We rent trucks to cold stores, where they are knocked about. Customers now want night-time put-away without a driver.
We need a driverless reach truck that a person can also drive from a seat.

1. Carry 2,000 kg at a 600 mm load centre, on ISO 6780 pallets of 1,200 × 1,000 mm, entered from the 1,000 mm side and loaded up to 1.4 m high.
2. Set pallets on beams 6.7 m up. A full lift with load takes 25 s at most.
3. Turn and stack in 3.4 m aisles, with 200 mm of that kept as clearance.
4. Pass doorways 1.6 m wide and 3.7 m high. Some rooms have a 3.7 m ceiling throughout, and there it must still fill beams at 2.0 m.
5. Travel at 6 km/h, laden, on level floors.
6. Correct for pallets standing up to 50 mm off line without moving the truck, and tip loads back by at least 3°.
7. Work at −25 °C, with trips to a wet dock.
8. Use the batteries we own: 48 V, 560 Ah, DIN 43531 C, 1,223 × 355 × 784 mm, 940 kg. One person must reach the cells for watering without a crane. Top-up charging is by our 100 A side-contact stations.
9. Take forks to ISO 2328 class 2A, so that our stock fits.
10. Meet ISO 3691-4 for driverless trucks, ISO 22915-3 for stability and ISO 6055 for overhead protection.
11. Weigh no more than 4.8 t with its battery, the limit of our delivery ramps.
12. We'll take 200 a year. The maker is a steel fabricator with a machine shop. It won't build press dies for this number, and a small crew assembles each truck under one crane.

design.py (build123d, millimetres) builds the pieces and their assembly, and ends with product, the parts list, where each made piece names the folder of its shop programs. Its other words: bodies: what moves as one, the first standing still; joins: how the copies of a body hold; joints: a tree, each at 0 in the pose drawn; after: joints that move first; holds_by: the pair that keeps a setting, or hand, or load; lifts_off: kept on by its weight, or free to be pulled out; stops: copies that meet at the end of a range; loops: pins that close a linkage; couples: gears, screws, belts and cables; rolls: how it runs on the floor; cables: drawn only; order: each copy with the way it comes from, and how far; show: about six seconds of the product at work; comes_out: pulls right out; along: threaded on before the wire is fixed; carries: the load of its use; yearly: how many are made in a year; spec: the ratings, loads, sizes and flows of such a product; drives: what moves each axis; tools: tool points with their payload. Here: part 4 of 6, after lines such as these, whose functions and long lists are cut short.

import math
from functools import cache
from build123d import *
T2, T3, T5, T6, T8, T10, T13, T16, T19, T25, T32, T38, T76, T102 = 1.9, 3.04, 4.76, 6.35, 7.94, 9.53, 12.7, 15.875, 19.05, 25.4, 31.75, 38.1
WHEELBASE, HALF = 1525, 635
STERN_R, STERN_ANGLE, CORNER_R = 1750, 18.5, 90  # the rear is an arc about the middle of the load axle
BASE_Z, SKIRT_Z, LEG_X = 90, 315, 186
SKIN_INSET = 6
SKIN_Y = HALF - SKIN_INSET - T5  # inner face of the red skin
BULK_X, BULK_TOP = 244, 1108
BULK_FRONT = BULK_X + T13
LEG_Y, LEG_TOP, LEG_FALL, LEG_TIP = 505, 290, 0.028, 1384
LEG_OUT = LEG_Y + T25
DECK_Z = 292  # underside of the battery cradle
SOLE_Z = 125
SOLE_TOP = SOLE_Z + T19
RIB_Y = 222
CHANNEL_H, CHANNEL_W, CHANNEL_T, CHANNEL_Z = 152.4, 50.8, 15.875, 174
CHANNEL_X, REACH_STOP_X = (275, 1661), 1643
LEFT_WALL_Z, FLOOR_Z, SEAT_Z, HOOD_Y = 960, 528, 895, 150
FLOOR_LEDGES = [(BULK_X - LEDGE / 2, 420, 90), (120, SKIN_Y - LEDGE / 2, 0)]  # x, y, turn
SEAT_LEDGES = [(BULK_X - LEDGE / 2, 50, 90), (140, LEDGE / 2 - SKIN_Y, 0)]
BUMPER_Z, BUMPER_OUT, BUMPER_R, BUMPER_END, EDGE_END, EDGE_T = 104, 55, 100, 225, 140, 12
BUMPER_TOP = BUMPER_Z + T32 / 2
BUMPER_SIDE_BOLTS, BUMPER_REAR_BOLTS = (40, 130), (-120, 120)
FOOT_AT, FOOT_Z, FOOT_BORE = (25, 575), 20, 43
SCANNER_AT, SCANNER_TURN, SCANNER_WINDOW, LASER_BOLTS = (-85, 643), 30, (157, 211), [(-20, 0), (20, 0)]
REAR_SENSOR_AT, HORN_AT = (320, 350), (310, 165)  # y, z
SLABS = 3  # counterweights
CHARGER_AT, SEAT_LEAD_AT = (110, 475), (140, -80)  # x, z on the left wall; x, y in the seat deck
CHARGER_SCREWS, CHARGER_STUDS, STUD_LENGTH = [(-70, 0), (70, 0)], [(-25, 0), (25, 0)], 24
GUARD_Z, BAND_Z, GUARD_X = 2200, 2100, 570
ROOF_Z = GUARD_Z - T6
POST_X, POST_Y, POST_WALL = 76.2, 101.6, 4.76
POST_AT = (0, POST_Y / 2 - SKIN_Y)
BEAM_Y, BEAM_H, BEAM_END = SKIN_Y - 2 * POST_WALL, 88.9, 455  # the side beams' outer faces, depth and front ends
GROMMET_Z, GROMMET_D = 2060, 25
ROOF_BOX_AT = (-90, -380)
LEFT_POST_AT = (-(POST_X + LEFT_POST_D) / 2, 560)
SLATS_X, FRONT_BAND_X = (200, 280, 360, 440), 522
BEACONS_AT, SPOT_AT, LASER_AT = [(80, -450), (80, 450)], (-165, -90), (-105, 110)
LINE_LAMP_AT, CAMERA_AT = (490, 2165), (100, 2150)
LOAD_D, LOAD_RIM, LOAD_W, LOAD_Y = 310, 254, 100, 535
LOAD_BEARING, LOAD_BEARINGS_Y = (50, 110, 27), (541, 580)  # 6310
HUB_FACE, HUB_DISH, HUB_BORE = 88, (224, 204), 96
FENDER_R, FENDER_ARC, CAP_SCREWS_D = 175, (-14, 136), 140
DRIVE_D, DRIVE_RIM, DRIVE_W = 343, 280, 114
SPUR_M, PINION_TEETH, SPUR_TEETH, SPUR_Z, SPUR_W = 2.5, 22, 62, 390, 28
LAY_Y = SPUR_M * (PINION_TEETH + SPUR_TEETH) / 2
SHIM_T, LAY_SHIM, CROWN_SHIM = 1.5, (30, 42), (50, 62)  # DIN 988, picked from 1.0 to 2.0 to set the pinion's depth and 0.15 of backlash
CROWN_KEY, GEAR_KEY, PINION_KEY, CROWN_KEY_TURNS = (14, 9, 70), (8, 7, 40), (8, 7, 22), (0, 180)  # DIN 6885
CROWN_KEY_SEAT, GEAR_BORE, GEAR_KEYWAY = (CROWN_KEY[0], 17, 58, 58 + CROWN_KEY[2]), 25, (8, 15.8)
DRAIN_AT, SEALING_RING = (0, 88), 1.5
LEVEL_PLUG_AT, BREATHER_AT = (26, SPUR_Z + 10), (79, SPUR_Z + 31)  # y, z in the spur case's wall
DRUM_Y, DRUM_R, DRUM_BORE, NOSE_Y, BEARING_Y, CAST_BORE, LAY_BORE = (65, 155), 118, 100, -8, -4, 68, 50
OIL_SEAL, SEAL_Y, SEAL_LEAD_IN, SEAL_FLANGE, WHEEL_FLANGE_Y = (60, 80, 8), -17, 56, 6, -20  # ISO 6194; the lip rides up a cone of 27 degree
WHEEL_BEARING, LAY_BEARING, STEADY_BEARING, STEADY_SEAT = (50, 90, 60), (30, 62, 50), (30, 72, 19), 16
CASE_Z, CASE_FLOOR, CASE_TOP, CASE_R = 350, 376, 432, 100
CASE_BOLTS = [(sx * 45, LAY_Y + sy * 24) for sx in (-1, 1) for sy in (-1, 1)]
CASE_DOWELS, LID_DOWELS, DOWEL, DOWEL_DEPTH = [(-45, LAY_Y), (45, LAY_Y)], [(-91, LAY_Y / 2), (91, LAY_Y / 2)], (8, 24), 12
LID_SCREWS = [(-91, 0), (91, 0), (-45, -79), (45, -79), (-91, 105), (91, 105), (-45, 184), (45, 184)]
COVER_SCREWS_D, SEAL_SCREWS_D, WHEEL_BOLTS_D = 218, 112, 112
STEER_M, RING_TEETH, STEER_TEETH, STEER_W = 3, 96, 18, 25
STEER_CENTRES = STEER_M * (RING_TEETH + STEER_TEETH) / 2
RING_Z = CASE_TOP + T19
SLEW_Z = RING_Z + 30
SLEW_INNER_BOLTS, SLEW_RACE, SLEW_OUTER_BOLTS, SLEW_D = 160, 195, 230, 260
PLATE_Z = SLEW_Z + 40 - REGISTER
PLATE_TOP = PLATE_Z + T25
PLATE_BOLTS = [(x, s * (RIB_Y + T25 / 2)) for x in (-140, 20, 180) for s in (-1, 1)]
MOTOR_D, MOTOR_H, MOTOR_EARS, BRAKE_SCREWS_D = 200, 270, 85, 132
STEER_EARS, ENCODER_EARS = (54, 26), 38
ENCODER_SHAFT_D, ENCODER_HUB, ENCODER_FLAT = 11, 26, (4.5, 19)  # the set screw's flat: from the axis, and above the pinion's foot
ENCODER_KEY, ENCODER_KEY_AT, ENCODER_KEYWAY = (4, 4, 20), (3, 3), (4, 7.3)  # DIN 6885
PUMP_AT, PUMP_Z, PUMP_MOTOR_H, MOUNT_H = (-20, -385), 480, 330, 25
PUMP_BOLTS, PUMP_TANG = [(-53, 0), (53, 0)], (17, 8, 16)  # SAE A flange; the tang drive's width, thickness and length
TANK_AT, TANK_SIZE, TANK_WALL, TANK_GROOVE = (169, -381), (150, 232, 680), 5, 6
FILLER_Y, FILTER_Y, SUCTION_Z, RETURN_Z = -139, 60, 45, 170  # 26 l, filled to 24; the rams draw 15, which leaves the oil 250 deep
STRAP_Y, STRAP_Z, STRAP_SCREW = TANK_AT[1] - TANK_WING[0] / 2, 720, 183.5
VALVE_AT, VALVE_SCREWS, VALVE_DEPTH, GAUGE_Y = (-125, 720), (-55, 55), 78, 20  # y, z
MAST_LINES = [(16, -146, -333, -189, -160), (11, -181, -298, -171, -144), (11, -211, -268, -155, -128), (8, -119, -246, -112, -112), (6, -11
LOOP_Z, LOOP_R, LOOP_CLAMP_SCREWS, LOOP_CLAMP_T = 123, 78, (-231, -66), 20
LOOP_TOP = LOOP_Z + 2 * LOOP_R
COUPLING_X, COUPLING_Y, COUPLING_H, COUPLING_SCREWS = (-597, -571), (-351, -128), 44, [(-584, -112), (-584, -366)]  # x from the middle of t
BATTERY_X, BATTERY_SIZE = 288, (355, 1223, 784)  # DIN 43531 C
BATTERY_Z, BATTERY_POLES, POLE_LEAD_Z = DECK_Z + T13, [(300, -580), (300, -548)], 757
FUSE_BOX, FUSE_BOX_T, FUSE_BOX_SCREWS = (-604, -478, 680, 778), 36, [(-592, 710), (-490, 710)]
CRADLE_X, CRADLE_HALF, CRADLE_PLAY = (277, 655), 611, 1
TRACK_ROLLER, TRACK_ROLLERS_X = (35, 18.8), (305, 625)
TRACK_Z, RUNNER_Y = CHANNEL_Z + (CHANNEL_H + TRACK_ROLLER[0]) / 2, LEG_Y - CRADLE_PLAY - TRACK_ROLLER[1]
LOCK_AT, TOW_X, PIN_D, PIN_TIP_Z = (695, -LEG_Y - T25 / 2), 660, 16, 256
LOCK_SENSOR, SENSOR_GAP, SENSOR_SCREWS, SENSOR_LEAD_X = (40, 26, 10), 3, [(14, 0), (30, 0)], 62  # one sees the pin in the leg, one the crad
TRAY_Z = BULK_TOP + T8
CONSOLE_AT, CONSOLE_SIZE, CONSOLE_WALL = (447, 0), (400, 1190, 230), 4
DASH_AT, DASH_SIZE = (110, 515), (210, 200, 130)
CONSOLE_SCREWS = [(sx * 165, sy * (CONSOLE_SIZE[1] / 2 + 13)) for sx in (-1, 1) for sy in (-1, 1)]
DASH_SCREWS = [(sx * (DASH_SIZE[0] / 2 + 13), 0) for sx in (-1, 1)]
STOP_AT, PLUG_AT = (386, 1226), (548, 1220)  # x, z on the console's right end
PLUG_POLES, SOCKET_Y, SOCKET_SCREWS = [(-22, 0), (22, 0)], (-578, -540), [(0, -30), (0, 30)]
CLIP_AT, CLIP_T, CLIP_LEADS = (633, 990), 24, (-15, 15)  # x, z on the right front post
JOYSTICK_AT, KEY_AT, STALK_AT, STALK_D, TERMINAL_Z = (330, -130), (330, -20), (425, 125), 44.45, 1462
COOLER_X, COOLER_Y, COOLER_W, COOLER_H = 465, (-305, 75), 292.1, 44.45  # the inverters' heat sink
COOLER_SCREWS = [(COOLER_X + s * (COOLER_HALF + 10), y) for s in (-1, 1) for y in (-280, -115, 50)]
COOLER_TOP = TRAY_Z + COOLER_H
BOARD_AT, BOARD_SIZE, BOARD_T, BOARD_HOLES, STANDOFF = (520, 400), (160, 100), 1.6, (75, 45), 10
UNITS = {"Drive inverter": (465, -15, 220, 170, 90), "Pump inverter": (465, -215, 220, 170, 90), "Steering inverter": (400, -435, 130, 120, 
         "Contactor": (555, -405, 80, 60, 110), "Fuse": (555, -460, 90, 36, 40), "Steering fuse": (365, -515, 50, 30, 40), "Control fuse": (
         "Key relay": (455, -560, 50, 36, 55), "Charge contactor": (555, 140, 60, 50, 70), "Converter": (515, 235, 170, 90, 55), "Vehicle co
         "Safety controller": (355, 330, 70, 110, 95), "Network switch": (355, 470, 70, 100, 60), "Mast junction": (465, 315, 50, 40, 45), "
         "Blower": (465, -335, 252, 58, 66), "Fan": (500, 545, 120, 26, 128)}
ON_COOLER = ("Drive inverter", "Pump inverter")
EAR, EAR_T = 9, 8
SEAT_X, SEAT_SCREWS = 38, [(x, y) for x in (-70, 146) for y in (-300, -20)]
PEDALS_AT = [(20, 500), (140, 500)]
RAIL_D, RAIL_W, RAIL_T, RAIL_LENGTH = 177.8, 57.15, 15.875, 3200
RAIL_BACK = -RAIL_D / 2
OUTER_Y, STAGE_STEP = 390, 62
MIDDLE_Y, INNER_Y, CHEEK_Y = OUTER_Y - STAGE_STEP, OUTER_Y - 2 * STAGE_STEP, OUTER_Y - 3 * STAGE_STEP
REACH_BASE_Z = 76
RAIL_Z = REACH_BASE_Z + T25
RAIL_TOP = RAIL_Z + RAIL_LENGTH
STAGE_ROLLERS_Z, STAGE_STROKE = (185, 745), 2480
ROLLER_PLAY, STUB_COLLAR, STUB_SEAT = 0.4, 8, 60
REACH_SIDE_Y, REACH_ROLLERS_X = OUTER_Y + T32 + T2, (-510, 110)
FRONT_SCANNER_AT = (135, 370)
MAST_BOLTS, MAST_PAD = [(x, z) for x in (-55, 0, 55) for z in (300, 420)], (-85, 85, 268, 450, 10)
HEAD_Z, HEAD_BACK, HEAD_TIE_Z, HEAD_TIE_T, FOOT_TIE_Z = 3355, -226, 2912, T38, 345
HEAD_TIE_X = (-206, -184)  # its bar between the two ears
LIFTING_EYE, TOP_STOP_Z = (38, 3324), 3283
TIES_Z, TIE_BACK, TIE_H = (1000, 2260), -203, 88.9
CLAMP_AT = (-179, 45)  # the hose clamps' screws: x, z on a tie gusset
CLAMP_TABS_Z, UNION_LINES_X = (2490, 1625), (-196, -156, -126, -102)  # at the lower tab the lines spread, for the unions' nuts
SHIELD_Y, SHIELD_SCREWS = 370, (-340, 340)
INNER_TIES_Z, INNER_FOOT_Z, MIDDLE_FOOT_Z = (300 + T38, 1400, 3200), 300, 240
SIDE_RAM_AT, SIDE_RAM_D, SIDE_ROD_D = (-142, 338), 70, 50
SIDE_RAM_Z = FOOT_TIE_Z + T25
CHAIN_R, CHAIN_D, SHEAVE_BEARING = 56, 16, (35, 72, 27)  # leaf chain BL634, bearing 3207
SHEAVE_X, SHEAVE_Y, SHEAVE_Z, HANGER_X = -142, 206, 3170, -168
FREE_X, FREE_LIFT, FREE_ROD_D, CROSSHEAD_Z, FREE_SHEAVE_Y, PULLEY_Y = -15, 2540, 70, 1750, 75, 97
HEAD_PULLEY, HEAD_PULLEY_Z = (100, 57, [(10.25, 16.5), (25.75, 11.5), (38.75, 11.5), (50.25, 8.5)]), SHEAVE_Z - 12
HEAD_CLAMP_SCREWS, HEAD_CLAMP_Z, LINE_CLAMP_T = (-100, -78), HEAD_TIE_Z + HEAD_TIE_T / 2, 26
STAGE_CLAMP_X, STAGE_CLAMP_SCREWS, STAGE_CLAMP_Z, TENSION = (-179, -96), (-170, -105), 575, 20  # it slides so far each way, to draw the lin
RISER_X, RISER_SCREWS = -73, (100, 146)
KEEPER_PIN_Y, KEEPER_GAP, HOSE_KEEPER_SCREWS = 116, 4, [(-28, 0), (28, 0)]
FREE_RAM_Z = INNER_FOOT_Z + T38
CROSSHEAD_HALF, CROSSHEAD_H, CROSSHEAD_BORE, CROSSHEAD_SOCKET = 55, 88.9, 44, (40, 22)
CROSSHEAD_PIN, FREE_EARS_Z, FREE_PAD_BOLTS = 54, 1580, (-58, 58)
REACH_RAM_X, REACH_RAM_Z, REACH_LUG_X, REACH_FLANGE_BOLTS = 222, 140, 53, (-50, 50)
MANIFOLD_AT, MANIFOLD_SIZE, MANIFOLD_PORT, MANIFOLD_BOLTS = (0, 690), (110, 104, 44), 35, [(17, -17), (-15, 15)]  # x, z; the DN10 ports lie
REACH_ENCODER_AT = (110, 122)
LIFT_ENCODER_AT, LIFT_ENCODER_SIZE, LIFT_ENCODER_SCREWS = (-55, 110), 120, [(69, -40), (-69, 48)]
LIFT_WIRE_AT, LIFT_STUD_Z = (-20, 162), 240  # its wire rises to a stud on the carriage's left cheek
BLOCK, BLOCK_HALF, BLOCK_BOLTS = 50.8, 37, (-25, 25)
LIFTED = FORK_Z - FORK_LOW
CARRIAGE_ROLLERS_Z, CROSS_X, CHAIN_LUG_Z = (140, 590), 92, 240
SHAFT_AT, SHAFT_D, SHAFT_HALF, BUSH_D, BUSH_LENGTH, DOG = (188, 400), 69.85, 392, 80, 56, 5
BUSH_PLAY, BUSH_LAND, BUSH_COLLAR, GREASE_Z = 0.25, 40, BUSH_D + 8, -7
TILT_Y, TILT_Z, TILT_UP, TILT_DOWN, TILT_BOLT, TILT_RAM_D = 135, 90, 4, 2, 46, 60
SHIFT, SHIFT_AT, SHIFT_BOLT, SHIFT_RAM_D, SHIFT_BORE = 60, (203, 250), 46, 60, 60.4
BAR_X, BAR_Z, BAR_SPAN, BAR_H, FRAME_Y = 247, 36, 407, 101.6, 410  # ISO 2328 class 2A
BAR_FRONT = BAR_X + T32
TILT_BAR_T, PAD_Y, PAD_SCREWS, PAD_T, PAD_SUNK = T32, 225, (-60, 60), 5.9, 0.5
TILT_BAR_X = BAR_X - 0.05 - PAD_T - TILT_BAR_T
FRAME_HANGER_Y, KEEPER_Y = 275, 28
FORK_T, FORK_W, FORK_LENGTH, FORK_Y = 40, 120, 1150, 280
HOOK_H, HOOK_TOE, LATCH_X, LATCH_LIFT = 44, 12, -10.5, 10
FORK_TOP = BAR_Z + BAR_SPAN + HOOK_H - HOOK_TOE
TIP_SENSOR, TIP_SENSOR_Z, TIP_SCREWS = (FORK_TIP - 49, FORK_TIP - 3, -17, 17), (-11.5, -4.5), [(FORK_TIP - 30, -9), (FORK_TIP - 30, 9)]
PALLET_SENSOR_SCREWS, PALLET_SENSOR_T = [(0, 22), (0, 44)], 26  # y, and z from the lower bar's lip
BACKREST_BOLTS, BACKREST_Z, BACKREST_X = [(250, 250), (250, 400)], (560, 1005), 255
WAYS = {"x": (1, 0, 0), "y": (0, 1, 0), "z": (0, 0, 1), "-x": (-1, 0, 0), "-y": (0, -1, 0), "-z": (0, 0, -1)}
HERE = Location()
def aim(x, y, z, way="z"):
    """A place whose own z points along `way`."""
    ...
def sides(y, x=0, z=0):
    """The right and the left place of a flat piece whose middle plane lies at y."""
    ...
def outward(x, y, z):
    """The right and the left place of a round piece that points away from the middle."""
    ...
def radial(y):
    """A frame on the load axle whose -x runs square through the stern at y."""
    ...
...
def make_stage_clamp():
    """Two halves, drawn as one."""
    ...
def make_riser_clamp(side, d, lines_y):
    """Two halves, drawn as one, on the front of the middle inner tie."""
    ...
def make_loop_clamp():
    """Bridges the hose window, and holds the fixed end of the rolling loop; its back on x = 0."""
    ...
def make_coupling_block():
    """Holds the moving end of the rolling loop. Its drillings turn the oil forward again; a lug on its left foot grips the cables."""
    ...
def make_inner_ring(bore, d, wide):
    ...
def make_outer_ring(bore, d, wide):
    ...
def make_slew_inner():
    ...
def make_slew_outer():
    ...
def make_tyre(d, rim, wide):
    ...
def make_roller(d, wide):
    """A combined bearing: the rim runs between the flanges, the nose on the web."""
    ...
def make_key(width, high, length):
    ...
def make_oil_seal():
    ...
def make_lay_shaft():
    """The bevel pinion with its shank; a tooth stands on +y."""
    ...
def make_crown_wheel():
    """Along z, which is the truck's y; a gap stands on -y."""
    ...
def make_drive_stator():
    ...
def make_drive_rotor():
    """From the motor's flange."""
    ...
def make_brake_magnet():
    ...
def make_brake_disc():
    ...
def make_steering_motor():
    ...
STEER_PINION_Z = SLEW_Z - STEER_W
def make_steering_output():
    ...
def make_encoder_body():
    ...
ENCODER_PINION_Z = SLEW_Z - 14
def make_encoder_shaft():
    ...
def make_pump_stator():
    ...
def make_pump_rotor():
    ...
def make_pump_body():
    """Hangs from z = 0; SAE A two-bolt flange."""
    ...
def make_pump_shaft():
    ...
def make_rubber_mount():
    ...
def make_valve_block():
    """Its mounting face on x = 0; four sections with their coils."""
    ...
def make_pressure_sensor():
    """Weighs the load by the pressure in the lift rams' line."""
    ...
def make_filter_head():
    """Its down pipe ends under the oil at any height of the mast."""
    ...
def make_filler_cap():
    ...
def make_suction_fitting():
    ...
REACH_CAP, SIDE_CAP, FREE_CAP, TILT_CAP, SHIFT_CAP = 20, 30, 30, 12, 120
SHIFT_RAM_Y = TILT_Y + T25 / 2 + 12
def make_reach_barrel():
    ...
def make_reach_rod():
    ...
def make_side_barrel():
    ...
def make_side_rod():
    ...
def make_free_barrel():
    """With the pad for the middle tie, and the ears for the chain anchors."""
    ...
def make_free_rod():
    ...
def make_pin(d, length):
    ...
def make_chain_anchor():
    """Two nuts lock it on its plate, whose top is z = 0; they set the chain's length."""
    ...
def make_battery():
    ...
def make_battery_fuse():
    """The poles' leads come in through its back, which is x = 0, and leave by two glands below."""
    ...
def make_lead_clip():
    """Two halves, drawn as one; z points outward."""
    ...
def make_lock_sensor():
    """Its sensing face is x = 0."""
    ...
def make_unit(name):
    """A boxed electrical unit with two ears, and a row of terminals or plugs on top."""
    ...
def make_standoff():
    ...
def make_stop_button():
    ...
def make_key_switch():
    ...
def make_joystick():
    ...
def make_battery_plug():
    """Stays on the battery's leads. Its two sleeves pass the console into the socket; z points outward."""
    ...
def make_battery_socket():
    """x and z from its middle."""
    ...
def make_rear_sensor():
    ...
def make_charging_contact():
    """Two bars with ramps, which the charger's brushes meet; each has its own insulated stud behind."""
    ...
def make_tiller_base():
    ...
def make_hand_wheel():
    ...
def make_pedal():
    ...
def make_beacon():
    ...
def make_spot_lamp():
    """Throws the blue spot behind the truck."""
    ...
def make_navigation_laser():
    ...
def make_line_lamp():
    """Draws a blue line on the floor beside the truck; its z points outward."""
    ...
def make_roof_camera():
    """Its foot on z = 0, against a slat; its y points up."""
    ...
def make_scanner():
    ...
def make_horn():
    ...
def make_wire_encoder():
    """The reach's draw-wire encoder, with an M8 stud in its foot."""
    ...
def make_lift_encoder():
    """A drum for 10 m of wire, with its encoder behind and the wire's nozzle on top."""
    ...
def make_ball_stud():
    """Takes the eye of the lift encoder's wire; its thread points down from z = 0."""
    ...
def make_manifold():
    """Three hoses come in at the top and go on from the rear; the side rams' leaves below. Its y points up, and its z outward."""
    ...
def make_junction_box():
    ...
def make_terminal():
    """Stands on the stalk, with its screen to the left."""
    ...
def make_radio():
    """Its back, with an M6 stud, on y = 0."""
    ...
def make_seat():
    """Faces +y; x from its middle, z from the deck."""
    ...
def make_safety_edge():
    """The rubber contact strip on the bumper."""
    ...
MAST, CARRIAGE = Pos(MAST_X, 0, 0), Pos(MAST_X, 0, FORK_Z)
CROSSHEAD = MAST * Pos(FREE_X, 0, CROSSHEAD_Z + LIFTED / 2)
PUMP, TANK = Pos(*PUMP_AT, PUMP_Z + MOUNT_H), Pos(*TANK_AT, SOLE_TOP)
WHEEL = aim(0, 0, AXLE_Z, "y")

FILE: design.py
STEER_GEAR, ENCODER_GEAR = Pos(0, -STEER_CENTRES, 0) * Rot(0, 0, 180), Pos(STEER_CENTRES, 0, 0) * Rot(0, 0, 180 + 180 / STEER_TEETH)
LAY, ROTOR = Pos(0, LAY_Y, 0), Rot(0, 0, 90)
CONSOLE_TOP, DASH_TOP = TRAY_Z + CONSOLE_SIZE[2], LEFT_WALL_Z + DASH_SIZE[2]
PANEL_DEVICES = [on_console_end(*STOP_AT), on_console_end(*STOP_AT, left=True), Pos(*JOYSTICK_AT, CONSOLE_TOP), Pos(*KEY_AT, CONSOLE_TOP), Pos(*DASH_AT, DASH_TOP)]
REAR_SENSOR = radial(REAR_SENSOR_AT[0]) * aim(SKIN_INSET - STERN_R, 0, REAR_SENSOR_AT[1], "-x")
CHARGER = aim(CHARGER_AT[0], SKIN_Y + T5, CHARGER_AT[1], "y")
ROOF_CAMERA = aim(SLATS_X[2] + T10 / 2, *CAMERA_AT, "x")
PALLET_CAMERA = CARRIAGE * aim(BAR_FRONT, 0, BAR_Z + BAR_H - 22, "x")  # on the lower bar, looking out between the forks
PALLET_SENSOR = CARRIAGE * aim(BAR_FRONT, 0, BAR_Z, "x")
MANIFOLD = MAST * aim(MANIFOLD_AT[0], -OUTER_Y - T19, MANIFOLD_AT[1], "-y")
LIFT_ENCODER = MAST * Pos(*LIFT_ENCODER_AT, RAIL_Z)
BATTERY_FRONT = Pos(BATTERY_X + BATTERY_SIZE[0], 0, BATTERY_Z)
LEAD_CLIP = aim(CLIP_AT[0], -SKIN_Y, CLIP_AT[1], "-y")
LOCK_SENSORS = [PIN_SENSOR, aim(BULK_FRONT, *CRADLE_SENSOR_AT, "x")]
RISER_CLAMPS = MAST * Pos(0, 0, INNER_TIES_Z[1] + TIE_H / 2)
STAGE_NUTS = [MAST * aim(x, BRACKET_Y + T6, STAGE_CLAMP_Z, "y") for x in STAGE_CLAMP_SCREWS]
LOAD_AXLES = outward(WHEELBASE, 0, LOAD_D / 2)
HANGER_PINS = [MAST * aim(HANGER_X, y, z, "x") for y, z in ((-SHEAVE_Y, SHEAVE_Z), (SHEAVE_Y, SHEAVE_Z), (0, HEAD_PULLEY_Z))]
CROSSHEAD_PINS = [CROSSHEAD * at for at in outward(0, 0, CROSSHEAD_PIN)]
SHEAVES = [at * Pos(0, 0, SHEAVE_X - HANGER_X) for at in HANGER_PINS[:2]] + [at * Pos(0, 0, FREE_SHEAVE_Y) for at in CROSSHEAD_PINS]
PULLEYS = [HANGER_PINS[2] * Pos(0, 0, PULLEY_COLLAR + 0.2)] + [at * Pos(0, 0, PULLEY_Y + 0.2) for at in CROSSHEAD_PINS]
PIN_ENDS = ([at * Pos(0, 0, SHEAVE_BEARING[2] / 2) for at in SHEAVES[:2]] + [at * Pos(0, 0, PULLEY_HUB + 0.2) for at in PULLEYS]
            + [LAY * Pos(0, 0, SPUR_Z + SPUR_W), aim(0, 0, SPUR_Z, "-z")])
SHAFT_ENDS = [at * Pos(0, 0, LOAD_BEARINGS_Y[1] + LOAD_BEARING[2]) for at in LOAD_AXLES] + [WHEEL * Pos(0, 0, 133)]
REACH_STUBS = [MAST * at for x in REACH_ROLLERS_X for at in outward(x, REACH_SIDE_Y + T25, CHANNEL_Z)]
MAST_STUBS = ([MAST * at for y in (MIDDLE_Y, INNER_Y) for z in STAGE_ROLLERS_Z for at in outward(0, y, z)]
              + [CARRIAGE * at for z in CARRIAGE_ROLLERS_Z for at in outward(0, CHEEK_Y, z)])
SIDE_RAMS = [MAST * at for at in sides(SIDE_RAM_AT[1], SIDE_RAM_AT[0], SIDE_RAM_Z)]
ANCHOR_BLOCKS = [MAST * at for at in sides(SHEAVE_Y - CHAIN_R, RAIL_BACK - T19, INNER_TIES_Z[0] + TIE_H / 2)]
# Chain anchors: the seat, and the thickness of the plate that it stands on
ANCHORS = ([(MAST * at * Rot(0, 0, 90), HEAD_TIE_T) for at in sides(SHEAVE_Y + CHAIN_R, SHEAVE_X, HEAD_TIE_Z + HEAD_TIE_T)]
           + [(MAST * at * Rot(0, 0, 90), BLOCK) for at in sides(SHEAVE_Y - CHAIN_R, SHEAVE_X, BRACKET_Z)]
           + [(MAST * at, T25) for at in sides(FREE_SHEAVE_Y, FREE_X - CHAIN_R, FREE_EARS_Z + T25)]
           + [(CARRIAGE * at, T25) for at in sides(FREE_SHEAVE_Y, FREE_X + CHAIN_R, CHAIN_LUG_Z + T25)])
TILT_RAMS = [CARRIAGE * aim(0, s * TILT_Y, TILT_Z, "x") for s in (-1, 1)]
SHIFT_RAM = CARRIAGE * aim(SHIFT_AT[0], 0, SHIFT_AT[1], "-y")
TILT_BAR_Z = 78
PADS = [CARRIAGE * aim(TILT_BAR_X + TILT_BAR_T, s * PAD_Y, TILT_BAR_Z, "x") for s in (-1, 1)]
FORKS = [CARRIAGE * at for at in sides(FORK_Y, BAR_FRONT)]
LATCHES = [at * Pos(LATCH_X, 0, FORK_TOP) for at in FORKS]
BUSHES = [CARRIAGE * Location(Plane((SHAFT_AT[0], s * y, SHAFT_AT[1]), WAYS["z"], (0, s * way, 0))) for y, way in ((CHEEK_IN, 1), (FRAME_HANGER_Y + T25, -1)) for s in (-1, 1)]
TRACK_ROLLERS = [at for x in TRACK_ROLLERS_X for at in outward(x, RUNNER_Y, TRACK_Z)]
BATTERY_SOCKET = Pos(PLUG_AT[0], 0, PLUG_AT[1])
BREATHER = aim(CASE_R, *BREATHER_AT, "x")
CARRIAGE_BOXES = [CARRIAGE * aim(CROSS_X, s * TILT_Y, 205, "-x") for s in (-1, 1)]
IN_BULKHEAD, IN_TRAY = aim(BULK_X, 0, 0, "x"), Pos(0, 0, BULK_TOP)
HOSE_CLAMPS = [MAST * Pos(0, -OUTER_Y, z) for z in (*(tie + CLAMP_AT[1] for tie in TIES_Z), *CLAMP_TABS_Z)]
SHIELD_WASHERS = [MAST * aim(TIE_BACK - T5, y, z + TIE_H / 2, "-x") for z in TIES_Z for y in SHIELD_SCREWS]
ROOF_BOX = aim(*ROOF_BOX_AT, ROOF_Z, "-z")
RADIO = Pos(STALK_AT[0], STALK_AT[1] - 32, TERMINAL_Z + 250)


def heads(points, z, way="z", frame=HERE):
    return [frame * aim(x, y, z, way) for x, y in points]


def raised(places, z):
    return [at * Pos(0, 0, z) for at in places]


def under(places, t):
    """Screws that come up through a plate of thickness t into what stands on it."""
    return [at * aim(0, 0, -t, "-z") for at in places]


ROOF_UNITS = [Pos(x, y, GUARD_Z) for x, y in (*BEACONS_AT, SPOT_AT, LASER_AT)]
LINE_LAMPS = outward(LINE_LAMP_AT[0], SKIN_Y + T5, LINE_LAMP_AT[1])
SCANNERS = [Pos(SCANNER_AT[0], s * SCANNER_AT[1], BUMPER_TOP) * Rot(0, 0, 90 * (s - 1) + s * SCANNER_TURN) for s in (-1, 1)]  # each looks along its y
FRONT_SCANNERS = [MAST * at for at in sides(FRONT_SCANNER_AT[1], FRONT_SCANNER_AT[0], RAIL_Z)]
PEDALS = [Pos(x, y, FLOOR_Z + T6) for x, y in PEDALS_AT]
COVER_WASHERS = heads(shifted(CONSOLE_SCREWS, CONSOLE_AT), TRAY_Z + CONSOLE_WALL) + heads(shifted(DASH_SCREWS, DASH_AT), LEFT_WALL_Z + CONSOLE_WALL)
HEXAGON, SOCKET, DOME, SUNK, GRUB = "ISO4017", "ISO4762", "ISO7380", "ISO10642", "ISO4026"
# Standard, thread, length, and the place of each head. Screws from M10 up are class 10.9; the oil plugs go in with sealant, and all others with medium thread locker
SCREWS = {
    "Shaft end bolt": (HEXAGON, 16, 30, raised(SHAFT_ENDS, T6)),
    "Pin end bolt": (HEXAGON, 10, 20, raised(PIN_ENDS, T3)),
    "Hub cap screw": (DOME, 6, 16, [s for at in LOAD_AXLES for s in heads(circle_of(CAP_SCREWS_D, 4), LOAD_Y + HUB_FACE + T5, frame=at)]),
    "Foot bolt": (SOCKET, 16, 80, under(sides(FOOT_AT[1], FOOT_AT[0], FOOT_Z + FOOT_BORE), 0)),
    "Bumper bolt": (HEXAGON, 10, 25, [aim(x, s * (HALF - T10), BUMPER_Z, way) for s, way in ((-1, "y"), (1, "-y")) for x in BUMPER_SIDE_BOLTS]
                    + [radial(y) * aim(T10 - STERN_R + 0.03, 0, BUMPER_Z, "x") for y in BUMPER_REAR_BOLTS]),
    "Scanner screw": (DOME, 8, 45, [s for at in SCANNERS for s in heads(LASER_BOLTS, -T32, "-z", at)]),
    "Front scanner screw": (DOME, 8, 40, [s for at in FRONT_SCANNERS for s in heads(LASER_BOLTS, -T25, "-z", at)]),
    "Charger screw": (SOCKET, 8, 16, heads(CHARGER_SCREWS, -T5, "-z", CHARGER)),
    "Floor screw": (DOME, 8, 20, heads(ledge_screws(FLOOR_LEDGES), FLOOR_Z + T6) + heads(DECK_SCREWS, SEAT_Z + T6)),
    "Pedal screw": (DOME, 8, 20, under(PEDALS, T6)),
    "Seat screw": (DOME, 8, 20, heads(SEAT_SCREWS, SEAT_Z, "-z")),
    "Seal screw": (DOME, 6, 16, heads(circle_of(SEAL_SCREWS_D, 4, 45), NOSE_Y - SEAL_FLANGE, "-z", WHEEL)),
    "Cover screw": (SOCKET, 8, 20, heads(circle_of(COVER_SCREWS_D, 8, 22.5), DRUM_Y[1] + T8, frame=WHEEL)),
    "Oil plug": (HEXAGON, 12, 10, heads([DRAIN_AT], DRUM_Y[1] + T8 + SEALING_RING, frame=WHEEL)),
    "Level plug": (GRUB, 12, 12, [aim(CASE_R, *LEVEL_PLUG_AT, "x")]),
    "Case bolt": (SOCKET, 12, 50, heads(CASE_BOLTS, CASE_FLOOR)),
    "Lid screw": (SUNK, 8, 35, heads(LID_SCREWS, RING_Z)),
    "Ring gear bolt": (SOCKET, 10, 70, heads(RING_BOLTS, SLEW_Z + 24)),
    "Slewing bolt": (SOCKET, 10, 45, heads(circle_of(SLEW_OUTER_BOLTS, 8, 22.5), PLATE_TOP)),
    "Wheel bolt": (HEXAGON, 12, 30, heads(circle_of(WHEEL_BOLTS_D, 6), -52, "-z", WHEEL)),
    "Motor bolt": (SOCKET, 10, 30, heads(square_of(MOTOR_EARS, MOTOR_EARS), PLATE_TOP + 12)),
    "Brake screw": (SOCKET, 8, 70, heads(circle_of(BRAKE_SCREWS_D, 3), PLATE_TOP + MOTOR_H + 56)),
    "Steering motor screw": (SOCKET, 8, 25, heads(shifted(square_of(*STEER_EARS), (0, -STEER_CENTRES)), PLATE_TOP + 10)),
    "Encoder screw": (SOCKET, 6, 16, heads([(STEER_CENTRES, s * ENCODER_EARS) for s in (-1, 1)], PLATE_TOP + 5)),
    "Pinion set screw": (GRUB, 6, 10, [STEER_GEAR * aim(-22.5, 0, STEER_PINION_Z + 35, "-x"), ENCODER_GEAR * aim(-ENCODER_FLAT[0] - 10, 0, ENCODER_PINION_Z + ENCODER_FLAT[1], "-x")]),
    "Drive plate bolt": (SOCKET, 12, 50, heads(PLATE_BOLTS, PLATE_TOP)),
    "Pump screw": (SOCKET, 10, 30, heads(PUMP_BOLTS, -14, "-z", PUMP)),
    "Mount screw": (SOCKET, 8, 20, heads(square_of(MOTOR_EARS, MOTOR_EARS), 12, frame=PUMP)),
    "Strap screw": (SOCKET, 8, 16, [aim(BULK_X - T3, STRAP_Y + s * STRAP_SCREW, STRAP_Z, "-x") for s in (-1, 1)]),
    "Valve bolt": (HEXAGON, 12, 30, [aim(BULK_FRONT, VALVE_AT[0] + y, VALVE_AT[1], "x") for y in VALVE_SCREWS]),
    "Reach ram bolt": (SOCKET, 12, 25, [aim(BULK_FRONT + 12, y, REACH_RAM_Z, "x") for y in REACH_FLANGE_BOLTS]),
    "Socket screw": (SOCKET, 8, 16, [BATTERY_SOCKET * aim(x, SOCKET_Y[1] + T6, z, "y") for x, z in SOCKET_SCREWS]),
    "Unit screw": (SOCKET, 6, 16, heads(COOLER_SCREWS + unit_screws(*ON_TRAY), TRAY_Z + EAR_T)),
    "Inverter screw": (SOCKET, 6, 20, heads(unit_screws(*ON_COOLER), COOLER_TOP + EAR_T)),
    "Board screw": (SOCKET, 3, 6, heads(shifted(square_of(*BOARD_HOLES), BOARD_AT), TRAY_Z + STANDOFF + BOARD_T)),
    "Console screw": (DOME, 6, 12, raised(COVER_WASHERS, WASHER_T)),
    "Terminal set screw": (GRUB, 8, 10, [aim(STALK_AT[0], STALK_AT[1] - STALK_D / 2 - 10, TERMINAL_Z + 20, "-y")]),
    "Lamp screw": (DOME, 8, 20, under(ROOF_UNITS[:3], T6) + heads(LASER_BOLTS, -T6, "-z", ROOF_UNITS[3]) + under(LINE_LAMPS, T5) + under([ROOF_CAMERA], T10)),
    "Reach stop screw": (SOCKET, 12, 12, [aim(REACH_STOP_X, s * (LEG_Y - CHANNEL_T), CHANNEL_Z, way) for s, way in ((-1, "y"), (1, "-y"))]),
    "Reach rod bolt": (HEXAGON, 16, 50, [MAST * aim(REACH_LUG_X + T25, 0, REACH_RAM_Z, "x")]),
    "Mast bolt": (HEXAGON, 20, 55, [MAST * at for x, z in MAST_BOLTS for at in outward(x, REACH_SIDE_Y + T25, z)]),
    "Side ram bolt": (HEXAGON, 16, 45, under(SIDE_RAMS, T25)),
    "Rod head bolt": (HEXAGON, 16, 55, raised(SIDE_RAMS, RAIL_TOP - SIDE_RAM_Z) + [MAST * aim(FREE_X, 0, INNER_FOOT_Z, "-z")]),
    "Free ram bolt": (SOCKET, 12, 30, [MAST * aim(RAIL_BACK + 12, y, INNER_TIES_Z[1] + TIE_H / 2, "x") for y in FREE_PAD_BOLTS]),
    "Anchor block bolt": (HEXAGON, 12, 65, [at * aim(-BLOCK, y, 0, "-x") for at in ANCHOR_BLOCKS for y in BLOCK_BOLTS]),
    "Crosshead set screw": (GRUB, 10, 16, [CROSSHEAD * aim(r + 16, 0, z, "x") for r, z in ((39.9 / 2, 12), (43.95 / 2, CROSSHEAD_PIN))]),
    "Clamp screw": (SOCKET, 8, 35, [at * aim(CLAMP_AT[0], -CLAMP_T, 0, "-y") for at in HOSE_CLAMPS]),
    "Loop clamp screw": (SOCKET, 8, 30, [aim(BULK_FRONT + LOOP_CLAMP_T, y, LOOP_TOP, "x") for y in LOOP_CLAMP_SCREWS]),

    "Coupling screw": (SOCKET, 8, 20, heads(COUPLING_SCREWS, RAIL_Z + EAR_T, frame=MAST)),
    "Lift encoder screw": (SOCKET, 8, 20, heads(LIFT_ENCODER_SCREWS, EAR_T, frame=LIFT_ENCODER)),
    "Head clamp screw": (SOCKET, 6, 35, [MAST * aim(HEAD_TIE_X[0], y, HEAD_CLAMP_Z, "-x") for y in HEAD_CLAMP_SCREWS]),
    "Stage clamp screw": (SOCKET, 6, 40, under(STAGE_NUTS, T6 + LINE_CLAMP_T)),
    "Riser clamp screw": (SOCKET, 6, 35, [RISER_CLAMPS * aim(RAIL_BACK + LINE_CLAMP_T, s * y, 0, "x") for s in (-1, 1) for y in RISER_SCREWS]),
    "Hose keeper screw": (SOCKET, 6, 12, heads(HOSE_KEEPER_SCREWS, CROSSHEAD_H + T3, frame=CROSSHEAD)),
    "Battery fuse screw": (SOCKET, 6, 45, [BATTERY_FRONT * aim(FUSE_BOX_T, y, z, "x") for y, z in FUSE_BOX_SCREWS]),
    "Lead clip screw": (DOME, 6, 30, raised([LEAD_CLIP], CLIP_T)),
    "Lock sensor screw": (SUNK, 4, 16, [s for at in LOCK_SENSORS for s in heads(SENSOR_SCREWS, LOCK_SENSOR[2], frame=at)]),
    "Tip sensor screw": (SUNK, 4, 10, [s for at in FORKS for s in heads(TIP_SCREWS, 0, frame=at)]),
    "Pallet sensor screw": (SOCKET, 6, 35, heads(PALLET_SENSOR_SCREWS, PALLET_SENSOR_T, frame=PALLET_SENSOR)),
    "Top stop screw": (SOCKET, 12, 12, [MAST * aim(0, s * (INNER_Y - RAIL_T), TOP_STOP_Z, way) for s, way in ((-1, "y"), (1, "-y"))]),
    "Shield screw": (DOME, 6, 16, raised(SHIELD_WASHERS, WASHER_T)),
    "Manifold bolt": (SOCKET, 10, 60, heads(MANIFOLD_BOLTS, MANIFOLD_SIZE[2], frame=MANIFOLD)),
    "Tilt ram bolt": (SOCKET, 12, 30, [CARRIAGE * aim(CROSS_X + T25 + 10, s * TILT_Y, TILT_Z + t * TILT_BOLT, "x") for s in (-1, 1) for t in (-1, 1)]),
    "Carriage box bolt": (HEXAGON, 10, 40, under(CARRIAGE_BOXES, T25)),
    "Roof box bolt": (HEXAGON, 10, 20, under([ROOF_BOX], T6)),
    "Pad screw": (SUNK, 6, 16, [s for at in PADS for s in heads([(h, 0) for h in PAD_SCREWS], PAD_T - PAD_SUNK, frame=at)]),
    "Shift ram bolt": (HEXAGON, 10, 30, heads([(0, s * SHIFT_BOLT) for s in (-1, 1)], -SHIFT_RAM_Y, "-z", SHIFT_RAM)),
    "Shift rod bolt": (HEXAGON, 12, 40, raised([SHIFT_RAM], FRAME_Y + T19)),
    "Camera screw": (DOME, 8, 45, under([PALLET_CAMERA], T32)),
    "Backrest bolt": (HEXAGON, 12, 25, [CARRIAGE * at for x, z in BACKREST_BOLTS for at in outward(x, FRAME_Y + T19 + T10, z)]),
}


def copies(piece, places, frame=HERE):
    return [frame * at * piece for at in places]


def screws(name):
    *size, places = SCREWS[name]
    return copies(make_screw(*size), places)


def rails(y):
    return [Pos(0, -y, RAIL_Z), Pos(0, y, RAIL_Z) * Rot(0, 0, 180)]


if __name__ == "__main__":
    assembly = Compound(children=[
        Pos(BULK_X, 0, 0) * make_bulkhead(),  # Bulkhead-1
        Pos(BULK_X, 0, BASE_Z) * make_bulkhead_bar(),  # Bulkhead bar-1
        *copies(make_leg_plate(), sides(LEG_Y + T25 / 2)),  # Leg plate
        HERE * make_right_leg_shell(),  # Right leg shell-1
        HERE * make_left_leg_shell(),  # Left leg shell-1
        *copies(make_reach_channel(), [Pos(CHANNEL_X[0], s * LEG_Y, CHANNEL_Z) * Rot(90 * s, 0, 0) for s in (-1, 1)]),  # Reach channel
        *copies(make_fender(), sides((HALF + LEG_Y + 10) / 2, WHEELBASE, LOAD_D / 2)),  # Fender
        *copies(make_axle(), raised(LOAD_AXLES, LEG_OUT)),  # Axle
        *copies(make_rib(), sides(RIB_Y + T25 / 2)),  # Rib
        *copies(make_sole(), [Pos(0, 0, SOLE_Z + T19 / 2) * Rot(turn, 0, 0) for turn in (180, 0)]),  # Sole
        *copies(make_counterweight(), [Pos(0, 0, SOLE_TOP + k * T102) for k in range(SLABS)]),  # Counterweight
        *copies(make_sole_weight(), [Pos(0, 0, SOLE_Z - T38 / 2) * Rot(turn, 0, 0) for turn in (180, 0)]),  # Sole weight
        HERE * make_skirt(),  # Skirt-1
        HERE * make_pillar(),  # Pillar-1
        HERE * make_left_wall(),  # Left wall-1
        *copies(make_side_panel(), sides(SKIN_Y + T5 / 2)),  # Side panel
        Pos(0, 0, DECK_Z) * make_cradle(),  # Cradle-1
        *copies(make_cradle_runner(), sides(RUNNER_Y - T25 / 2)),  # Cradle runner
        Pos(0, 0, DECK_Z) * make_cradle_weight(),  # Cradle weight-1
        *copies(make_cradle_lip(), [Pos(x, 0, BATTERY_Z) for x in (BATTERY_X - CRADLE_PLAY - T10, BATTERY_X + BATTERY_SIZE[0] + CRADLE_PLAY)]),  # Cradle lip
        *copies(make_track_roller(), TRACK_ROLLERS),  # Track roller
        Pos(*LOCK_AT, BATTERY_Z) * make_battery_pin(),  # Battery pin-1
        *copies(make_lock_sensor(), LOCK_SENSORS),  # Lock sensor
        *copies(make_front_post(), sides(SKIN_Y - T10 / 2)),  # Front post
        IN_TRAY * make_tray(),  # Tray-1
        Pos(PLUG_AT[0], SOCKET_Y[1], 0) * make_socket_bracket(),  # Socket bracket-1
        Pos(*STALK_AT, TRAY_Z) * make_stalk(),  # Stalk-1
        Pos(0, 0, LEFT_WALL_Z - T16) * make_dash_shelf(),  # Dash shelf-1
        *copies(make_ledge(), [Pos(x, y, z) * Rot(0, 0, turn) for z, ledges in ((FLOOR_Z, FLOOR_LEDGES), (SEAT_Z, SEAT_LEDGES)) for x, y, turn in ledges]),  # Ledge
        *copies(make_pump_bracket(), [Pos(*PUMP_AT, SOLE_TOP) * Rot(0, 0, turn) for turn in (180, 0)]),  # Pump bracket
        Pos(*POST_AT, 0) * make_post(),  # Post-1
        Pos(0, 0, ROOF_Z) * make_cross_beam(),  # Cross beam-1
        *copies(make_side_beam(), sides(BEAM_Y - T19 / 2, 0, ROOF_Z)),  # Side beam
        aim(POST_AT[0], POST_AT[1] + POST_Y / 2 - POST_WALL, GROMMET_Z, "y") * make_grommet(),  # Grommet-1
        IN_BULKHEAD * make_trim("Motor trim"),  # Motor trim-1
        IN_BULKHEAD * make_trim("Pump trim"),  # Pump trim-1
        IN_BULKHEAD * make_trim("Hose trim"),  # Hose trim-1
        IN_BULKHEAD * make_trim("Left bay trim"),  # Left bay trim-1
        IN_BULKHEAD * make_trim("Right bay trim"),  # Right bay trim-1
        IN_BULKHEAD * make_trim("Encoder trim"),  # Encoder trim-1
        IN_TRAY * make_trim("Right slot trim"),  # Right slot trim-1
        IN_TRAY * make_trim("Middle slot trim"),  # Middle slot trim-1
        IN_TRAY * make_trim("Left slot trim"),  # Left slot trim-1
        Pos(0, 0, FLOOR_Z) * make_floor_plate(),  # Floor plate-1
        Pos(0, 0, BUMPER_Z) * make_bumper(),  # Bumper-1
        Pos(0, 0, BUMPER_Z) * make_safety_edge(),  # Safety edge-1
        *copies(make_foot(), sides(FOOT_AT[1], FOOT_AT[0], FOOT_Z)),  # Foot
        *copies(make_load_hub(), raised(LOAD_AXLES, LOAD_Y)),  # Load hub
        *copies(make_tyre(LOAD_D, LOAD_RIM, LOAD_W), raised(LOAD_AXLES, LOAD_Y)),  # Load tyre
        *copies(make_inner_ring(*LOAD_BEARING), [at * Pos(0, 0, y) for at in LOAD_AXLES for y in LOAD_BEARINGS_Y]),  # Load bearing inner
        *copies(make_outer_ring(*LOAD_BEARING), [at * Pos(0, 0, y) for at in LOAD_AXLES for y in LOAD_BEARINGS_Y]),  # Load bearing outer
        *copies(make_axle_spacer(), raised(LOAD_AXLES, LOAD_BEARINGS_Y[0] + LOAD_BEARING[2])),  # Axle spacer
        *copies(make_hub_cap(), raised(LOAD_AXLES, LOAD_Y + HUB_FACE)),  # Hub cap
        *copies(make_large_washer(), SHAFT_ENDS),  # Large washer
        *copies(make_small_washer(), PIN_ENDS),  # Small washer
        Pos(*LEFT_POST_AT, LEFT_WALL_Z) * make_left_post(),  # Left post-1
        HERE * make_roof_band(),  # Roof band-1
        Pos(0, 0, ROOF_Z) * make_roof_plate(),  # Roof plate-1
        *copies(make_roof_slat(), [Pos(x, 0, 0) for x in SLATS_X]),  # Roof slat
        Pos(FRONT_BAND_X, 0, 0) * make_front_band(),  # Front band-1
        HERE * make_hood(),  # Hood-1
        Pos(0, 0, SEAT_Z) * make_seat_deck(),  # Seat deck-1
        Pos(SEAT_X, 0, SEAT_Z + T6) * make_seat(),  # Seat-1
        Pos(*CONSOLE_AT, TRAY_Z) * make_console(),  # Console-1
        Pos(*DASH_AT, LEFT_WALL_Z) * make_dash(),  # Dash-1
        *copies(make_cover_washer(), COVER_WASHERS),  # Cover washer
        *copies(make_stop_button(), PANEL_DEVICES[:2]),  # Stop button
        BATTERY_SOCKET * aim(0, -CONSOLE_SIZE[1] / 2, 0, "-y") * make_battery_plug(),  # Battery plug-1
        BATTERY_SOCKET * make_battery_socket(),  # Battery socket-1
        PANEL_DEVICES[2] * make_joystick(),  # Joystick-1
        PANEL_DEVICES[3] * make_key_switch(),  # Key switch-1
        PANEL_DEVICES[4] * make_tiller_base(),  # Tiller base-1
        PANEL_DEVICES[4] * make_hand_wheel(),  # Hand wheel-1
        REAR_SENSOR * make_rear_sensor(),  # Rear sensor-1
        CHARGER * make_charging_contact(),  # Charging contact-1
        *copies(make_nut(22, 28, 6), under(PANEL_DEVICES, CONSOLE_WALL) + under([REAR_SENSOR], T5 + 0.08)),  # Panel nut
        *copies(make_pedal(), PEDALS),  # Pedal
        *copies(make_beacon(), ROOF_UNITS[:2]),  # Beacon
        ROOF_UNITS[2] * make_spot_lamp(),  # Spot lamp-1
        ROOF_UNITS[3] * make_navigation_laser(),  # Navigation laser-1
        *copies(make_line_lamp(), LINE_LAMPS),  # Line lamp
        ROOF_CAMERA * make_roof_camera(),  # Roof camera-1
        *copies(make_scanner(), SCANNERS + FRONT_SCANNERS),  # Scanner
        aim(BULK_FRONT, *HORN_AT, "x") * make_horn(),  # Horn-1
        aim(BULK_FRONT, *REACH_ENCODER_AT, "x") * make_wire_encoder(),  # Wire encoder-1
        LIFT_ENCODER * make_lift_encoder(),  # Lift encoder-1
        CARRIAGE * aim(LIFT_WIRE_AT[0], CHEEK_IN, LIFT_STUD_Z, "-y") * make_ball_stud(),  # Ball stud-1
        Pos(*STALK_AT, TERMINAL_Z) * make_terminal(),  # Terminal-1
        RADIO * make_radio(),  # Radio-1
        Pos(BATTERY_X, 0, BATTERY_Z) * make_battery(),  # Battery-1
        BATTERY_FRONT * make_battery_fuse(),  # Battery fuse-1
        LEAD_CLIP * make_lead_clip(),  # Lead clip-1
        Pos(COOLER_X, 0, TRAY_Z) * make_heat_sink(),  # Heat sink-1
        Pos(*UNITS["Drive inverter"][:2], COOLER_TOP) * make_unit("Drive inverter"),  # Drive inverter-1
        Pos(*UNITS["Pump inverter"][:2], COOLER_TOP) * make_unit("Pump inverter"),  # Pump inverter-1
        Pos(*UNITS["Steering inverter"][:2], TRAY_Z) * make_unit("Steering inverter"),  # Steering inverter-1
        Pos(*UNITS["Contactor"][:2], TRAY_Z) * make_unit("Contactor"),  # Contactor-1
        Pos(*UNITS["Fuse"][:2], TRAY_Z) * make_unit("Fuse"),  # Fuse-1
        Pos(*UNITS["Steering fuse"][:2], TRAY_Z) * make_unit("Steering fuse"),  # Steering fuse-1
        Pos(*UNITS["Control fuse"][:2], TRAY_Z) * make_unit("Control fuse"),  # Control fuse-1
        Pos(*UNITS["Key relay"][:2], TRAY_Z) * make_unit("Key relay"),  # Key relay-1
        Pos(*UNITS["Charge contactor"][:2], TRAY_Z) * make_unit("Charge contactor"),  # Charge contactor-1
        Pos(*UNITS["Converter"][:2], TRAY_Z) * make_unit("Converter"),  # Converter-1
        Pos(*UNITS["Safety controller"][:2], TRAY_Z) * make_unit("Safety controller"),  # Safety controller-1
        Pos(*UNITS["Network switch"][:2], TRAY_Z) * make_unit("Network switch"),  # Network switch-1
        Pos(*UNITS["Vehicle controller"][:2], TRAY_Z) * make_unit("Vehicle controller"),  # Vehicle controller-1
        Pos(*UNITS["Mast junction"][:2], TRAY_Z) * make_unit("Mast junction"),  # Mast junction-1
        Pos(*UNITS["Valve relay"][:2], TRAY_Z) * make_unit("Valve relay"),  # Valve relay-1
        Pos(*UNITS["Blower"][:2], TRAY_Z) * make_unit("Blower"),  # Blower-1
        Pos(*UNITS["Fan"][:2], TRAY_Z) * make_unit("Fan"),  # Fan-1
        *copies(make_standoff(), heads(shifted(square_of(*BOARD_HOLES), BOARD_AT), TRAY_Z)),  # Standoff
        Pos(*BOARD_AT, TRAY_Z + STANDOFF) * make_valve_board(),  # Valve board-1
        TANK * make_tank(),  # Tank-1
        Pos(BULK_X, STRAP_Y, STRAP_Z) * make_tank_strap(),  # Tank strap-1
        TANK * Pos(0, FILTER_Y, TANK_SIZE[2]) * make_filter_head(),  # Filter head-1
        TANK * Pos(0, FILLER_Y, TANK_SIZE[2]) * make_filler_cap(),  # Filler cap-1
        TANK * aim(-TANK_SIZE[0] / 2, 0, SUCTION_Z, "-x") * make_suction_fitting(),  # Suction fitting-1
        *copies(make_rubber_mount(), heads(square_of(MOTOR_EARS, MOTOR_EARS), -MOUNT_H), PUMP),  # Rubber mount
        PUMP * make_pump_stator(),  # Pump stator-1
        PUMP * make_pump_rotor(),  # Pump rotor-1
        PUMP * make_pump_body(),  # Pump body-1
        PUMP * make_pump_shaft(),  # Pump shaft-1
        Pos(BULK_X, *VALVE_AT) * make_valve_block(),  # Valve block-1
        Pos(BULK_X, *VALVE_AT) * aim(-VALVE_DEPTH, GAUGE_Y, 0, "-x") * make_pressure_sensor(),  # Pressure sensor-1
        HERE * make_bevel_case(),  # Bevel case-1
        HERE * make_spur_case(),  # Spur case-1
        BREATHER * make_breather(),  # Breather-1
        *copies(make_pin(*DOWEL), heads(CASE_DOWELS, CASE_Z - DOWEL_DEPTH) + heads(LID_DOWELS, CASE_TOP - DOWEL_DEPTH)),  # Dowel
        Pos(0, 0, CASE_TOP) * make_case_lid(),  # Case lid-1
        WHEEL * Pos(0, 0, DRUM_Y[1]) * make_case_cover(),  # Case cover-1
        WHEEL * make_seal_carrier(),  # Seal carrier-1
        WHEEL * Pos(0, 0, SEAL_Y) * make_oil_seal(),  # Oil seal-1
        WHEEL * make_wheel_shaft(),  # Wheel shaft-1
        WHEEL * Pos(0, 0, BEARING_Y) * make_inner_ring(*WHEEL_BEARING),  # Wheel bearing inner-1
        WHEEL * Pos(0, 0, BEARING_Y) * make_outer_ring(*WHEEL_BEARING),  # Wheel bearing outer-1
        WHEEL * make_crown_wheel(),  # Crown wheel-1
        WHEEL * Pos(0, 0, BEARING_Y + WHEEL_BEARING[2]) * make_shim(*CROWN_SHIM),  # Crown shim-1
        LAY * Pos(0, 0, CASE_Z - LAY_BEARING[2] - SHIM_T) * make_shim(*LAY_SHIM),  # Pinion shim-1
        *copies(make_key(*CROWN_KEY), [Rot(0, 0, turn) * Pos(CROWN_KEY_SEAT[1], 0, CROWN_KEY_SEAT[2]) for turn in CROWN_KEY_TURNS], WHEEL),  # Crown key
        WHEEL * Pos(*DRAIN_AT, DRUM_Y[1] + T8) * make_sealing_ring(),  # Sealing ring-1
        WHEEL * make_drive_rim(),  # Drive rim-1
        WHEEL * Pos(0, 0, -DRIVE_W / 2) * make_tyre(DRIVE_D, DRIVE_RIM, DRIVE_W),  # Drive tyre-1
        LAY * make_lay_shaft(),  # Lay shaft-1
        LAY * Pos(0, 0, CASE_Z - LAY_BEARING[2]) * make_inner_ring(*LAY_BEARING),  # Lay bearing inner-1
        LAY * Pos(0, 0, CASE_Z - LAY_BEARING[2]) * make_outer_ring(*LAY_BEARING),  # Lay bearing outer-1
        LAY * Pos(0, 0, CASE_Z) * make_spur_wheel(),  # Spur wheel-1
        ROTOR * Pos(0, 0, SPUR_Z) * make_motor_pinion(),  # Motor pinion-1
        *copies(make_key(*GEAR_KEY), [LAY * Pos(8.5, 0, SPUR_Z - 22), STEER_GEAR * Pos(8.5, 0, STEER_PINION_Z + 2)]),  # Gear key
        *copies(make_key(*PINION_KEY), [Pos(8.5, 0, z + 1.5) for z in (SPUR_Z, PLATE_TOP + MOTOR_H)], ROTOR),  # Rotor key
        Pos(0, 0, RING_Z - STEADY_SEAT) * make_inner_ring(*STEADY_BEARING),  # Steady bearing inner-1
        Pos(0, 0, RING_Z - STEADY_SEAT) * make_outer_ring(*STEADY_BEARING),  # Steady bearing outer-1
        Pos(0, 0, RING_Z) * make_ring_gear(),  # Ring gear-1
        Pos(0, 0, SLEW_Z) * make_slew_inner(),  # Slewing inner-1
        Pos(0, 0, SLEW_Z) * make_slew_outer(),  # Slewing outer-1
        Pos(0, 0, PLATE_Z) * make_drive_plate(),  # Drive plate-1
        Pos(0, 0, PLATE_TOP) * make_drive_stator(),  # Drive stator-1
        ROTOR * Pos(0, 0, PLATE_TOP) * make_drive_rotor(),  # Drive rotor-1
        Pos(0, 0, PLATE_TOP + MOTOR_H) * make_brake_magnet(),  # Brake magnet-1
        ROTOR * Pos(0, 0, PLATE_TOP + MOTOR_H) * make_brake_disc(),  # Brake disc-1
        Pos(0, -STEER_CENTRES, PLATE_TOP) * make_steering_motor(),  # Steering motor-1
        STEER_GEAR * Pos(0, 0, PLATE_TOP) * make_steering_output(),  # Steering output-1
        STEER_GEAR * Pos(0, 0, STEER_PINION_Z) * make_steering_pinion(),  # Steering pinion-1
        Pos(STEER_CENTRES, 0, PLATE_TOP) * make_encoder_body(),  # Encoder body-1
        ENCODER_GEAR * Pos(0, 0, PLATE_TOP) * make_encoder_shaft(),  # Encoder shaft-1
        ENCODER_GEAR * Pos(0, 0, ENCODER_PINION_Z) * make_encoder_pinion(),  # Encoder pinion-1
        ENCODER_GEAR * Pos(ENCODER_KEY_AT[0], 0, ENCODER_PINION_Z + ENCODER_KEY_AT[1]) * make_key(*ENCODER_KEY),  # Encoder key-1
        aim(REACH_RAM_X, 0, REACH_RAM_Z, "x") * make_reach_barrel(),  # Reach barrel-1
        aim(REACH_RAM_X + REACH_CAP, 0, REACH_RAM_Z, "x") * make_reach_rod(),  # Reach rod-1

        MAST * Pos(0, 0, REACH_BASE_Z) * make_reach_base(),  # Reach base-1
        *copies(make_reach_side(), sides(REACH_SIDE_Y + T25 / 2), MAST),  # Reach side
        MAST * Pos(REACH_LUG_X, 0, 0) * make_reach_lug(),  # Reach lug-1
        *copies(make_roller_stub(), REACH_STUBS + MAST_STUBS),  # Roller stub
        *copies(make_roller(CHANNEL_H - 2 * CHANNEL_T - ROLLER_PLAY, LEG_Y - CHANNEL_T - REACH_SIDE_Y - T25 - STUB_COLLAR - ROLLER_PLAY), raised(REACH_STUBS, STUB_COLLAR)),  # Reach roller
        *copies(make_roller(RAIL_D - 2 * RAIL_T - ROLLER_PLAY, STAGE_STEP - RAIL_T - STUB_COLLAR - ROLLER_PLAY), raised(MAST_STUBS, STUB_COLLAR)),  # Mast roller
        *copies(make_outer_rail(), rails(OUTER_Y), MAST),  # Outer rail
        *copies(make_stage_rail(), rails(MIDDLE_Y) + rails(INNER_Y), MAST),  # Stage rail
        *copies(make_mast_pad(), sides(OUTER_Y + T32 / 2), MAST),  # Mast pad
        *copies(make_mast_shim(), sides(REACH_SIDE_Y - T2 / 2), MAST),  # Mast shim
        *copies(make_mast_cheek(), sides(OUTER_Y + T19 / 2), MAST),  # Mast cheek
        MANIFOLD * make_manifold(),  # Manifold-1
        *copies(make_head_plate(), sides(OUTER_Y + T13 / 2), MAST),  # Head plate
        *copies(make_head_bar(), [Pos(HEAD_BACK + 1, 0, HEAD_Z - 8), Pos(HEAD_TIE_X[0], 0, HEAD_TIE_Z + HEAD_TIE_T + TIE_H)], MAST),  # Head bar
        *copies(make_tie_gusset(), [at for z in TIES_Z for at in sides(OUTER_Y - T13 / 2, 0, z)], MAST),  # Tie gusset
        *copies(make_outer_tie(), [Pos(TIE_BACK, 0, z) for z in TIES_Z], MAST),  # Outer tie
        MAST * Pos(0, 0, HEAD_TIE_Z) * make_head_tie(),  # Head tie-1
        MAST * Pos(0, 0, FOOT_TIE_Z) * make_foot_tie(),  # Foot tie-1
        *copies(make_foot_gusset(), sides(OUTER_Y - T19 / 2, 0, FOOT_TIE_Z), MAST),  # Foot gusset
        MAST * Pos(TIE_BACK, 0, 0) * make_mast_shield(),  # Mast shield-1
        *copies(make_cover_washer(), SHIELD_WASHERS),  # Shield washer
        *copies(make_hose_clamp(), HOSE_CLAMPS[:3]),  # Hose clamp
        *copies(make_clamp_tab(), [Pos(0, T13 / 2 - OUTER_Y, z) for z in CLAMP_TABS_Z], MAST),  # Clamp tab
        HOSE_CLAMPS[3] * make_union_clamp(),  # Union clamp-1
        MAST * Pos(0, 0, HEAD_CLAMP_Z) * make_head_clamp(),  # Head clamp-1
        MAST * Pos(0, BRACKET_Y, 0) * make_hose_bracket(),  # Hose bracket-1
        MAST * Pos(0, 0, STAGE_CLAMP_Z) * make_stage_clamp(),  # Stage clamp-1
        *copies(make_nut(6, 10, 5.2), STAGE_NUTS),  # Stage clamp nut
        RISER_CLAMPS * make_riser_clamp(-1, MAST_LINES[1][0], (FIRST_GROOVE, SECOND_GROOVE)),  # Riser clamp-1
        RISER_CLAMPS * make_riser_clamp(1, MAST_LINES[3][0], [FIRST_GROOVE]),  # Cable clamp-1
        Pos(BULK_FRONT, 0, 0) * make_loop_clamp(),  # Loop clamp-1
        MAST * make_coupling_block(),  # Coupling block-1
        *copies(make_side_barrel(), SIDE_RAMS),  # Side barrel
        *copies(make_side_rod(), raised(SIDE_RAMS, SIDE_CAP)),  # Side rod
        MAST * Pos(0, 0, MIDDLE_FOOT_Z) * make_middle_foot(),  # Middle foot-1
        MAST * Pos(0, 0, RAIL_TOP - T32) * make_middle_head(),  # Middle head-1
        MAST * Pos(HANGER_X, 0, SHEAVE_Z) * make_sheave_hanger(),  # Sheave hanger-1
        *copies(make_sheave_pin(), HANGER_PINS[:2]),  # Sheave pin
        HANGER_PINS[2] * make_pulley_pin(),  # Pulley pin-1
        *copies(make_sheave(), SHEAVES),  # Sheave
        *copies(make_inner_ring(*SHEAVE_BEARING), raised(SHEAVES, -SHEAVE_BEARING[2] / 2)),  # Sheave bearing inner
        *copies(make_outer_ring(*SHEAVE_BEARING), raised(SHEAVES, -SHEAVE_BEARING[2] / 2)),  # Sheave bearing outer
        PULLEYS[0] * make_head_pulley(),  # Head pulley-1
        *copies(make_hose_pulley(), PULLEYS[1:]),  # Hose pulley
        *copies(make_keeper_pin(), [aim(HANGER_X, s * KEEPER_PIN_Y, HEAD_PULLEY_Z, "x") for s in (-1, 1)], MAST),  # Keeper pin
        CROSSHEAD * Pos(0, 0, CROSSHEAD_H) * make_hose_keeper(),  # Hose keeper-1
        *copies(make_inner_tie(), [Pos(RAIL_BACK, 0, z) for z in INNER_TIES_Z], MAST),  # Inner tie
        MAST * Pos(0, 0, INNER_FOOT_Z) * make_inner_foot(),  # Inner foot-1
        *copies(make_anchor_block(), ANCHOR_BLOCKS),  # Anchor block
        MAST * Pos(FREE_X, 0, FREE_RAM_Z) * make_free_barrel(),  # Free barrel-1
        MAST * Pos(FREE_X, 0, FREE_RAM_Z + FREE_CAP + LIFTED / 2) * make_free_rod(),  # Free rod-1
        CROSSHEAD * make_crosshead(),  # Crosshead-1
        CROSSHEAD_PINS[1] * make_crosshead_pin(),  # Crosshead pin-1
        *copies(make_pulley_spacer(), raised(SHEAVES[2:], SHEAVE_BEARING[2] / 2)),  # Pulley spacer
        *copies(make_chain_anchor(), [at for at, _ in ANCHORS]),  # Chain anchor
        *copies(make_nut(16, 24, 14.8), [at * aim(0, 0, -t, "-z") for at, t in ANCHORS]),  # Anchor nut
        *copies(make_nut(16, 24, 8), [at for at, _ in ANCHORS]),  # Lock nut
        *copies(make_carriage_cheek(), sides(CHEEK_Y - T25 / 2), CARRIAGE),  # Carriage cheek
        CARRIAGE * Pos(CROSS_X, 0, 0) * make_cross_plate(),  # Cross plate-1
        CARRIAGE * Pos(CROSS_X, 0, 535) * make_carriage_tie(),  # Carriage tie-1
        CARRIAGE * Pos(0, 0, CHAIN_LUG_Z) * make_chain_lug(),  # Chain lug-1
        CARRIAGE_BOXES[0] * make_junction_box(),  # Carriage valve-1
        *copies(make_junction_box(), [CARRIAGE_BOXES[1], ROOF_BOX]),  # Junction box
        *copies(make_bush(), BUSHES),  # Bush
        *copies(make_nipple(), [at * aim(BUSH_COLLAR / 2, 0, GREASE_Z, "x") for at in BUSHES]),  # Grease nipple
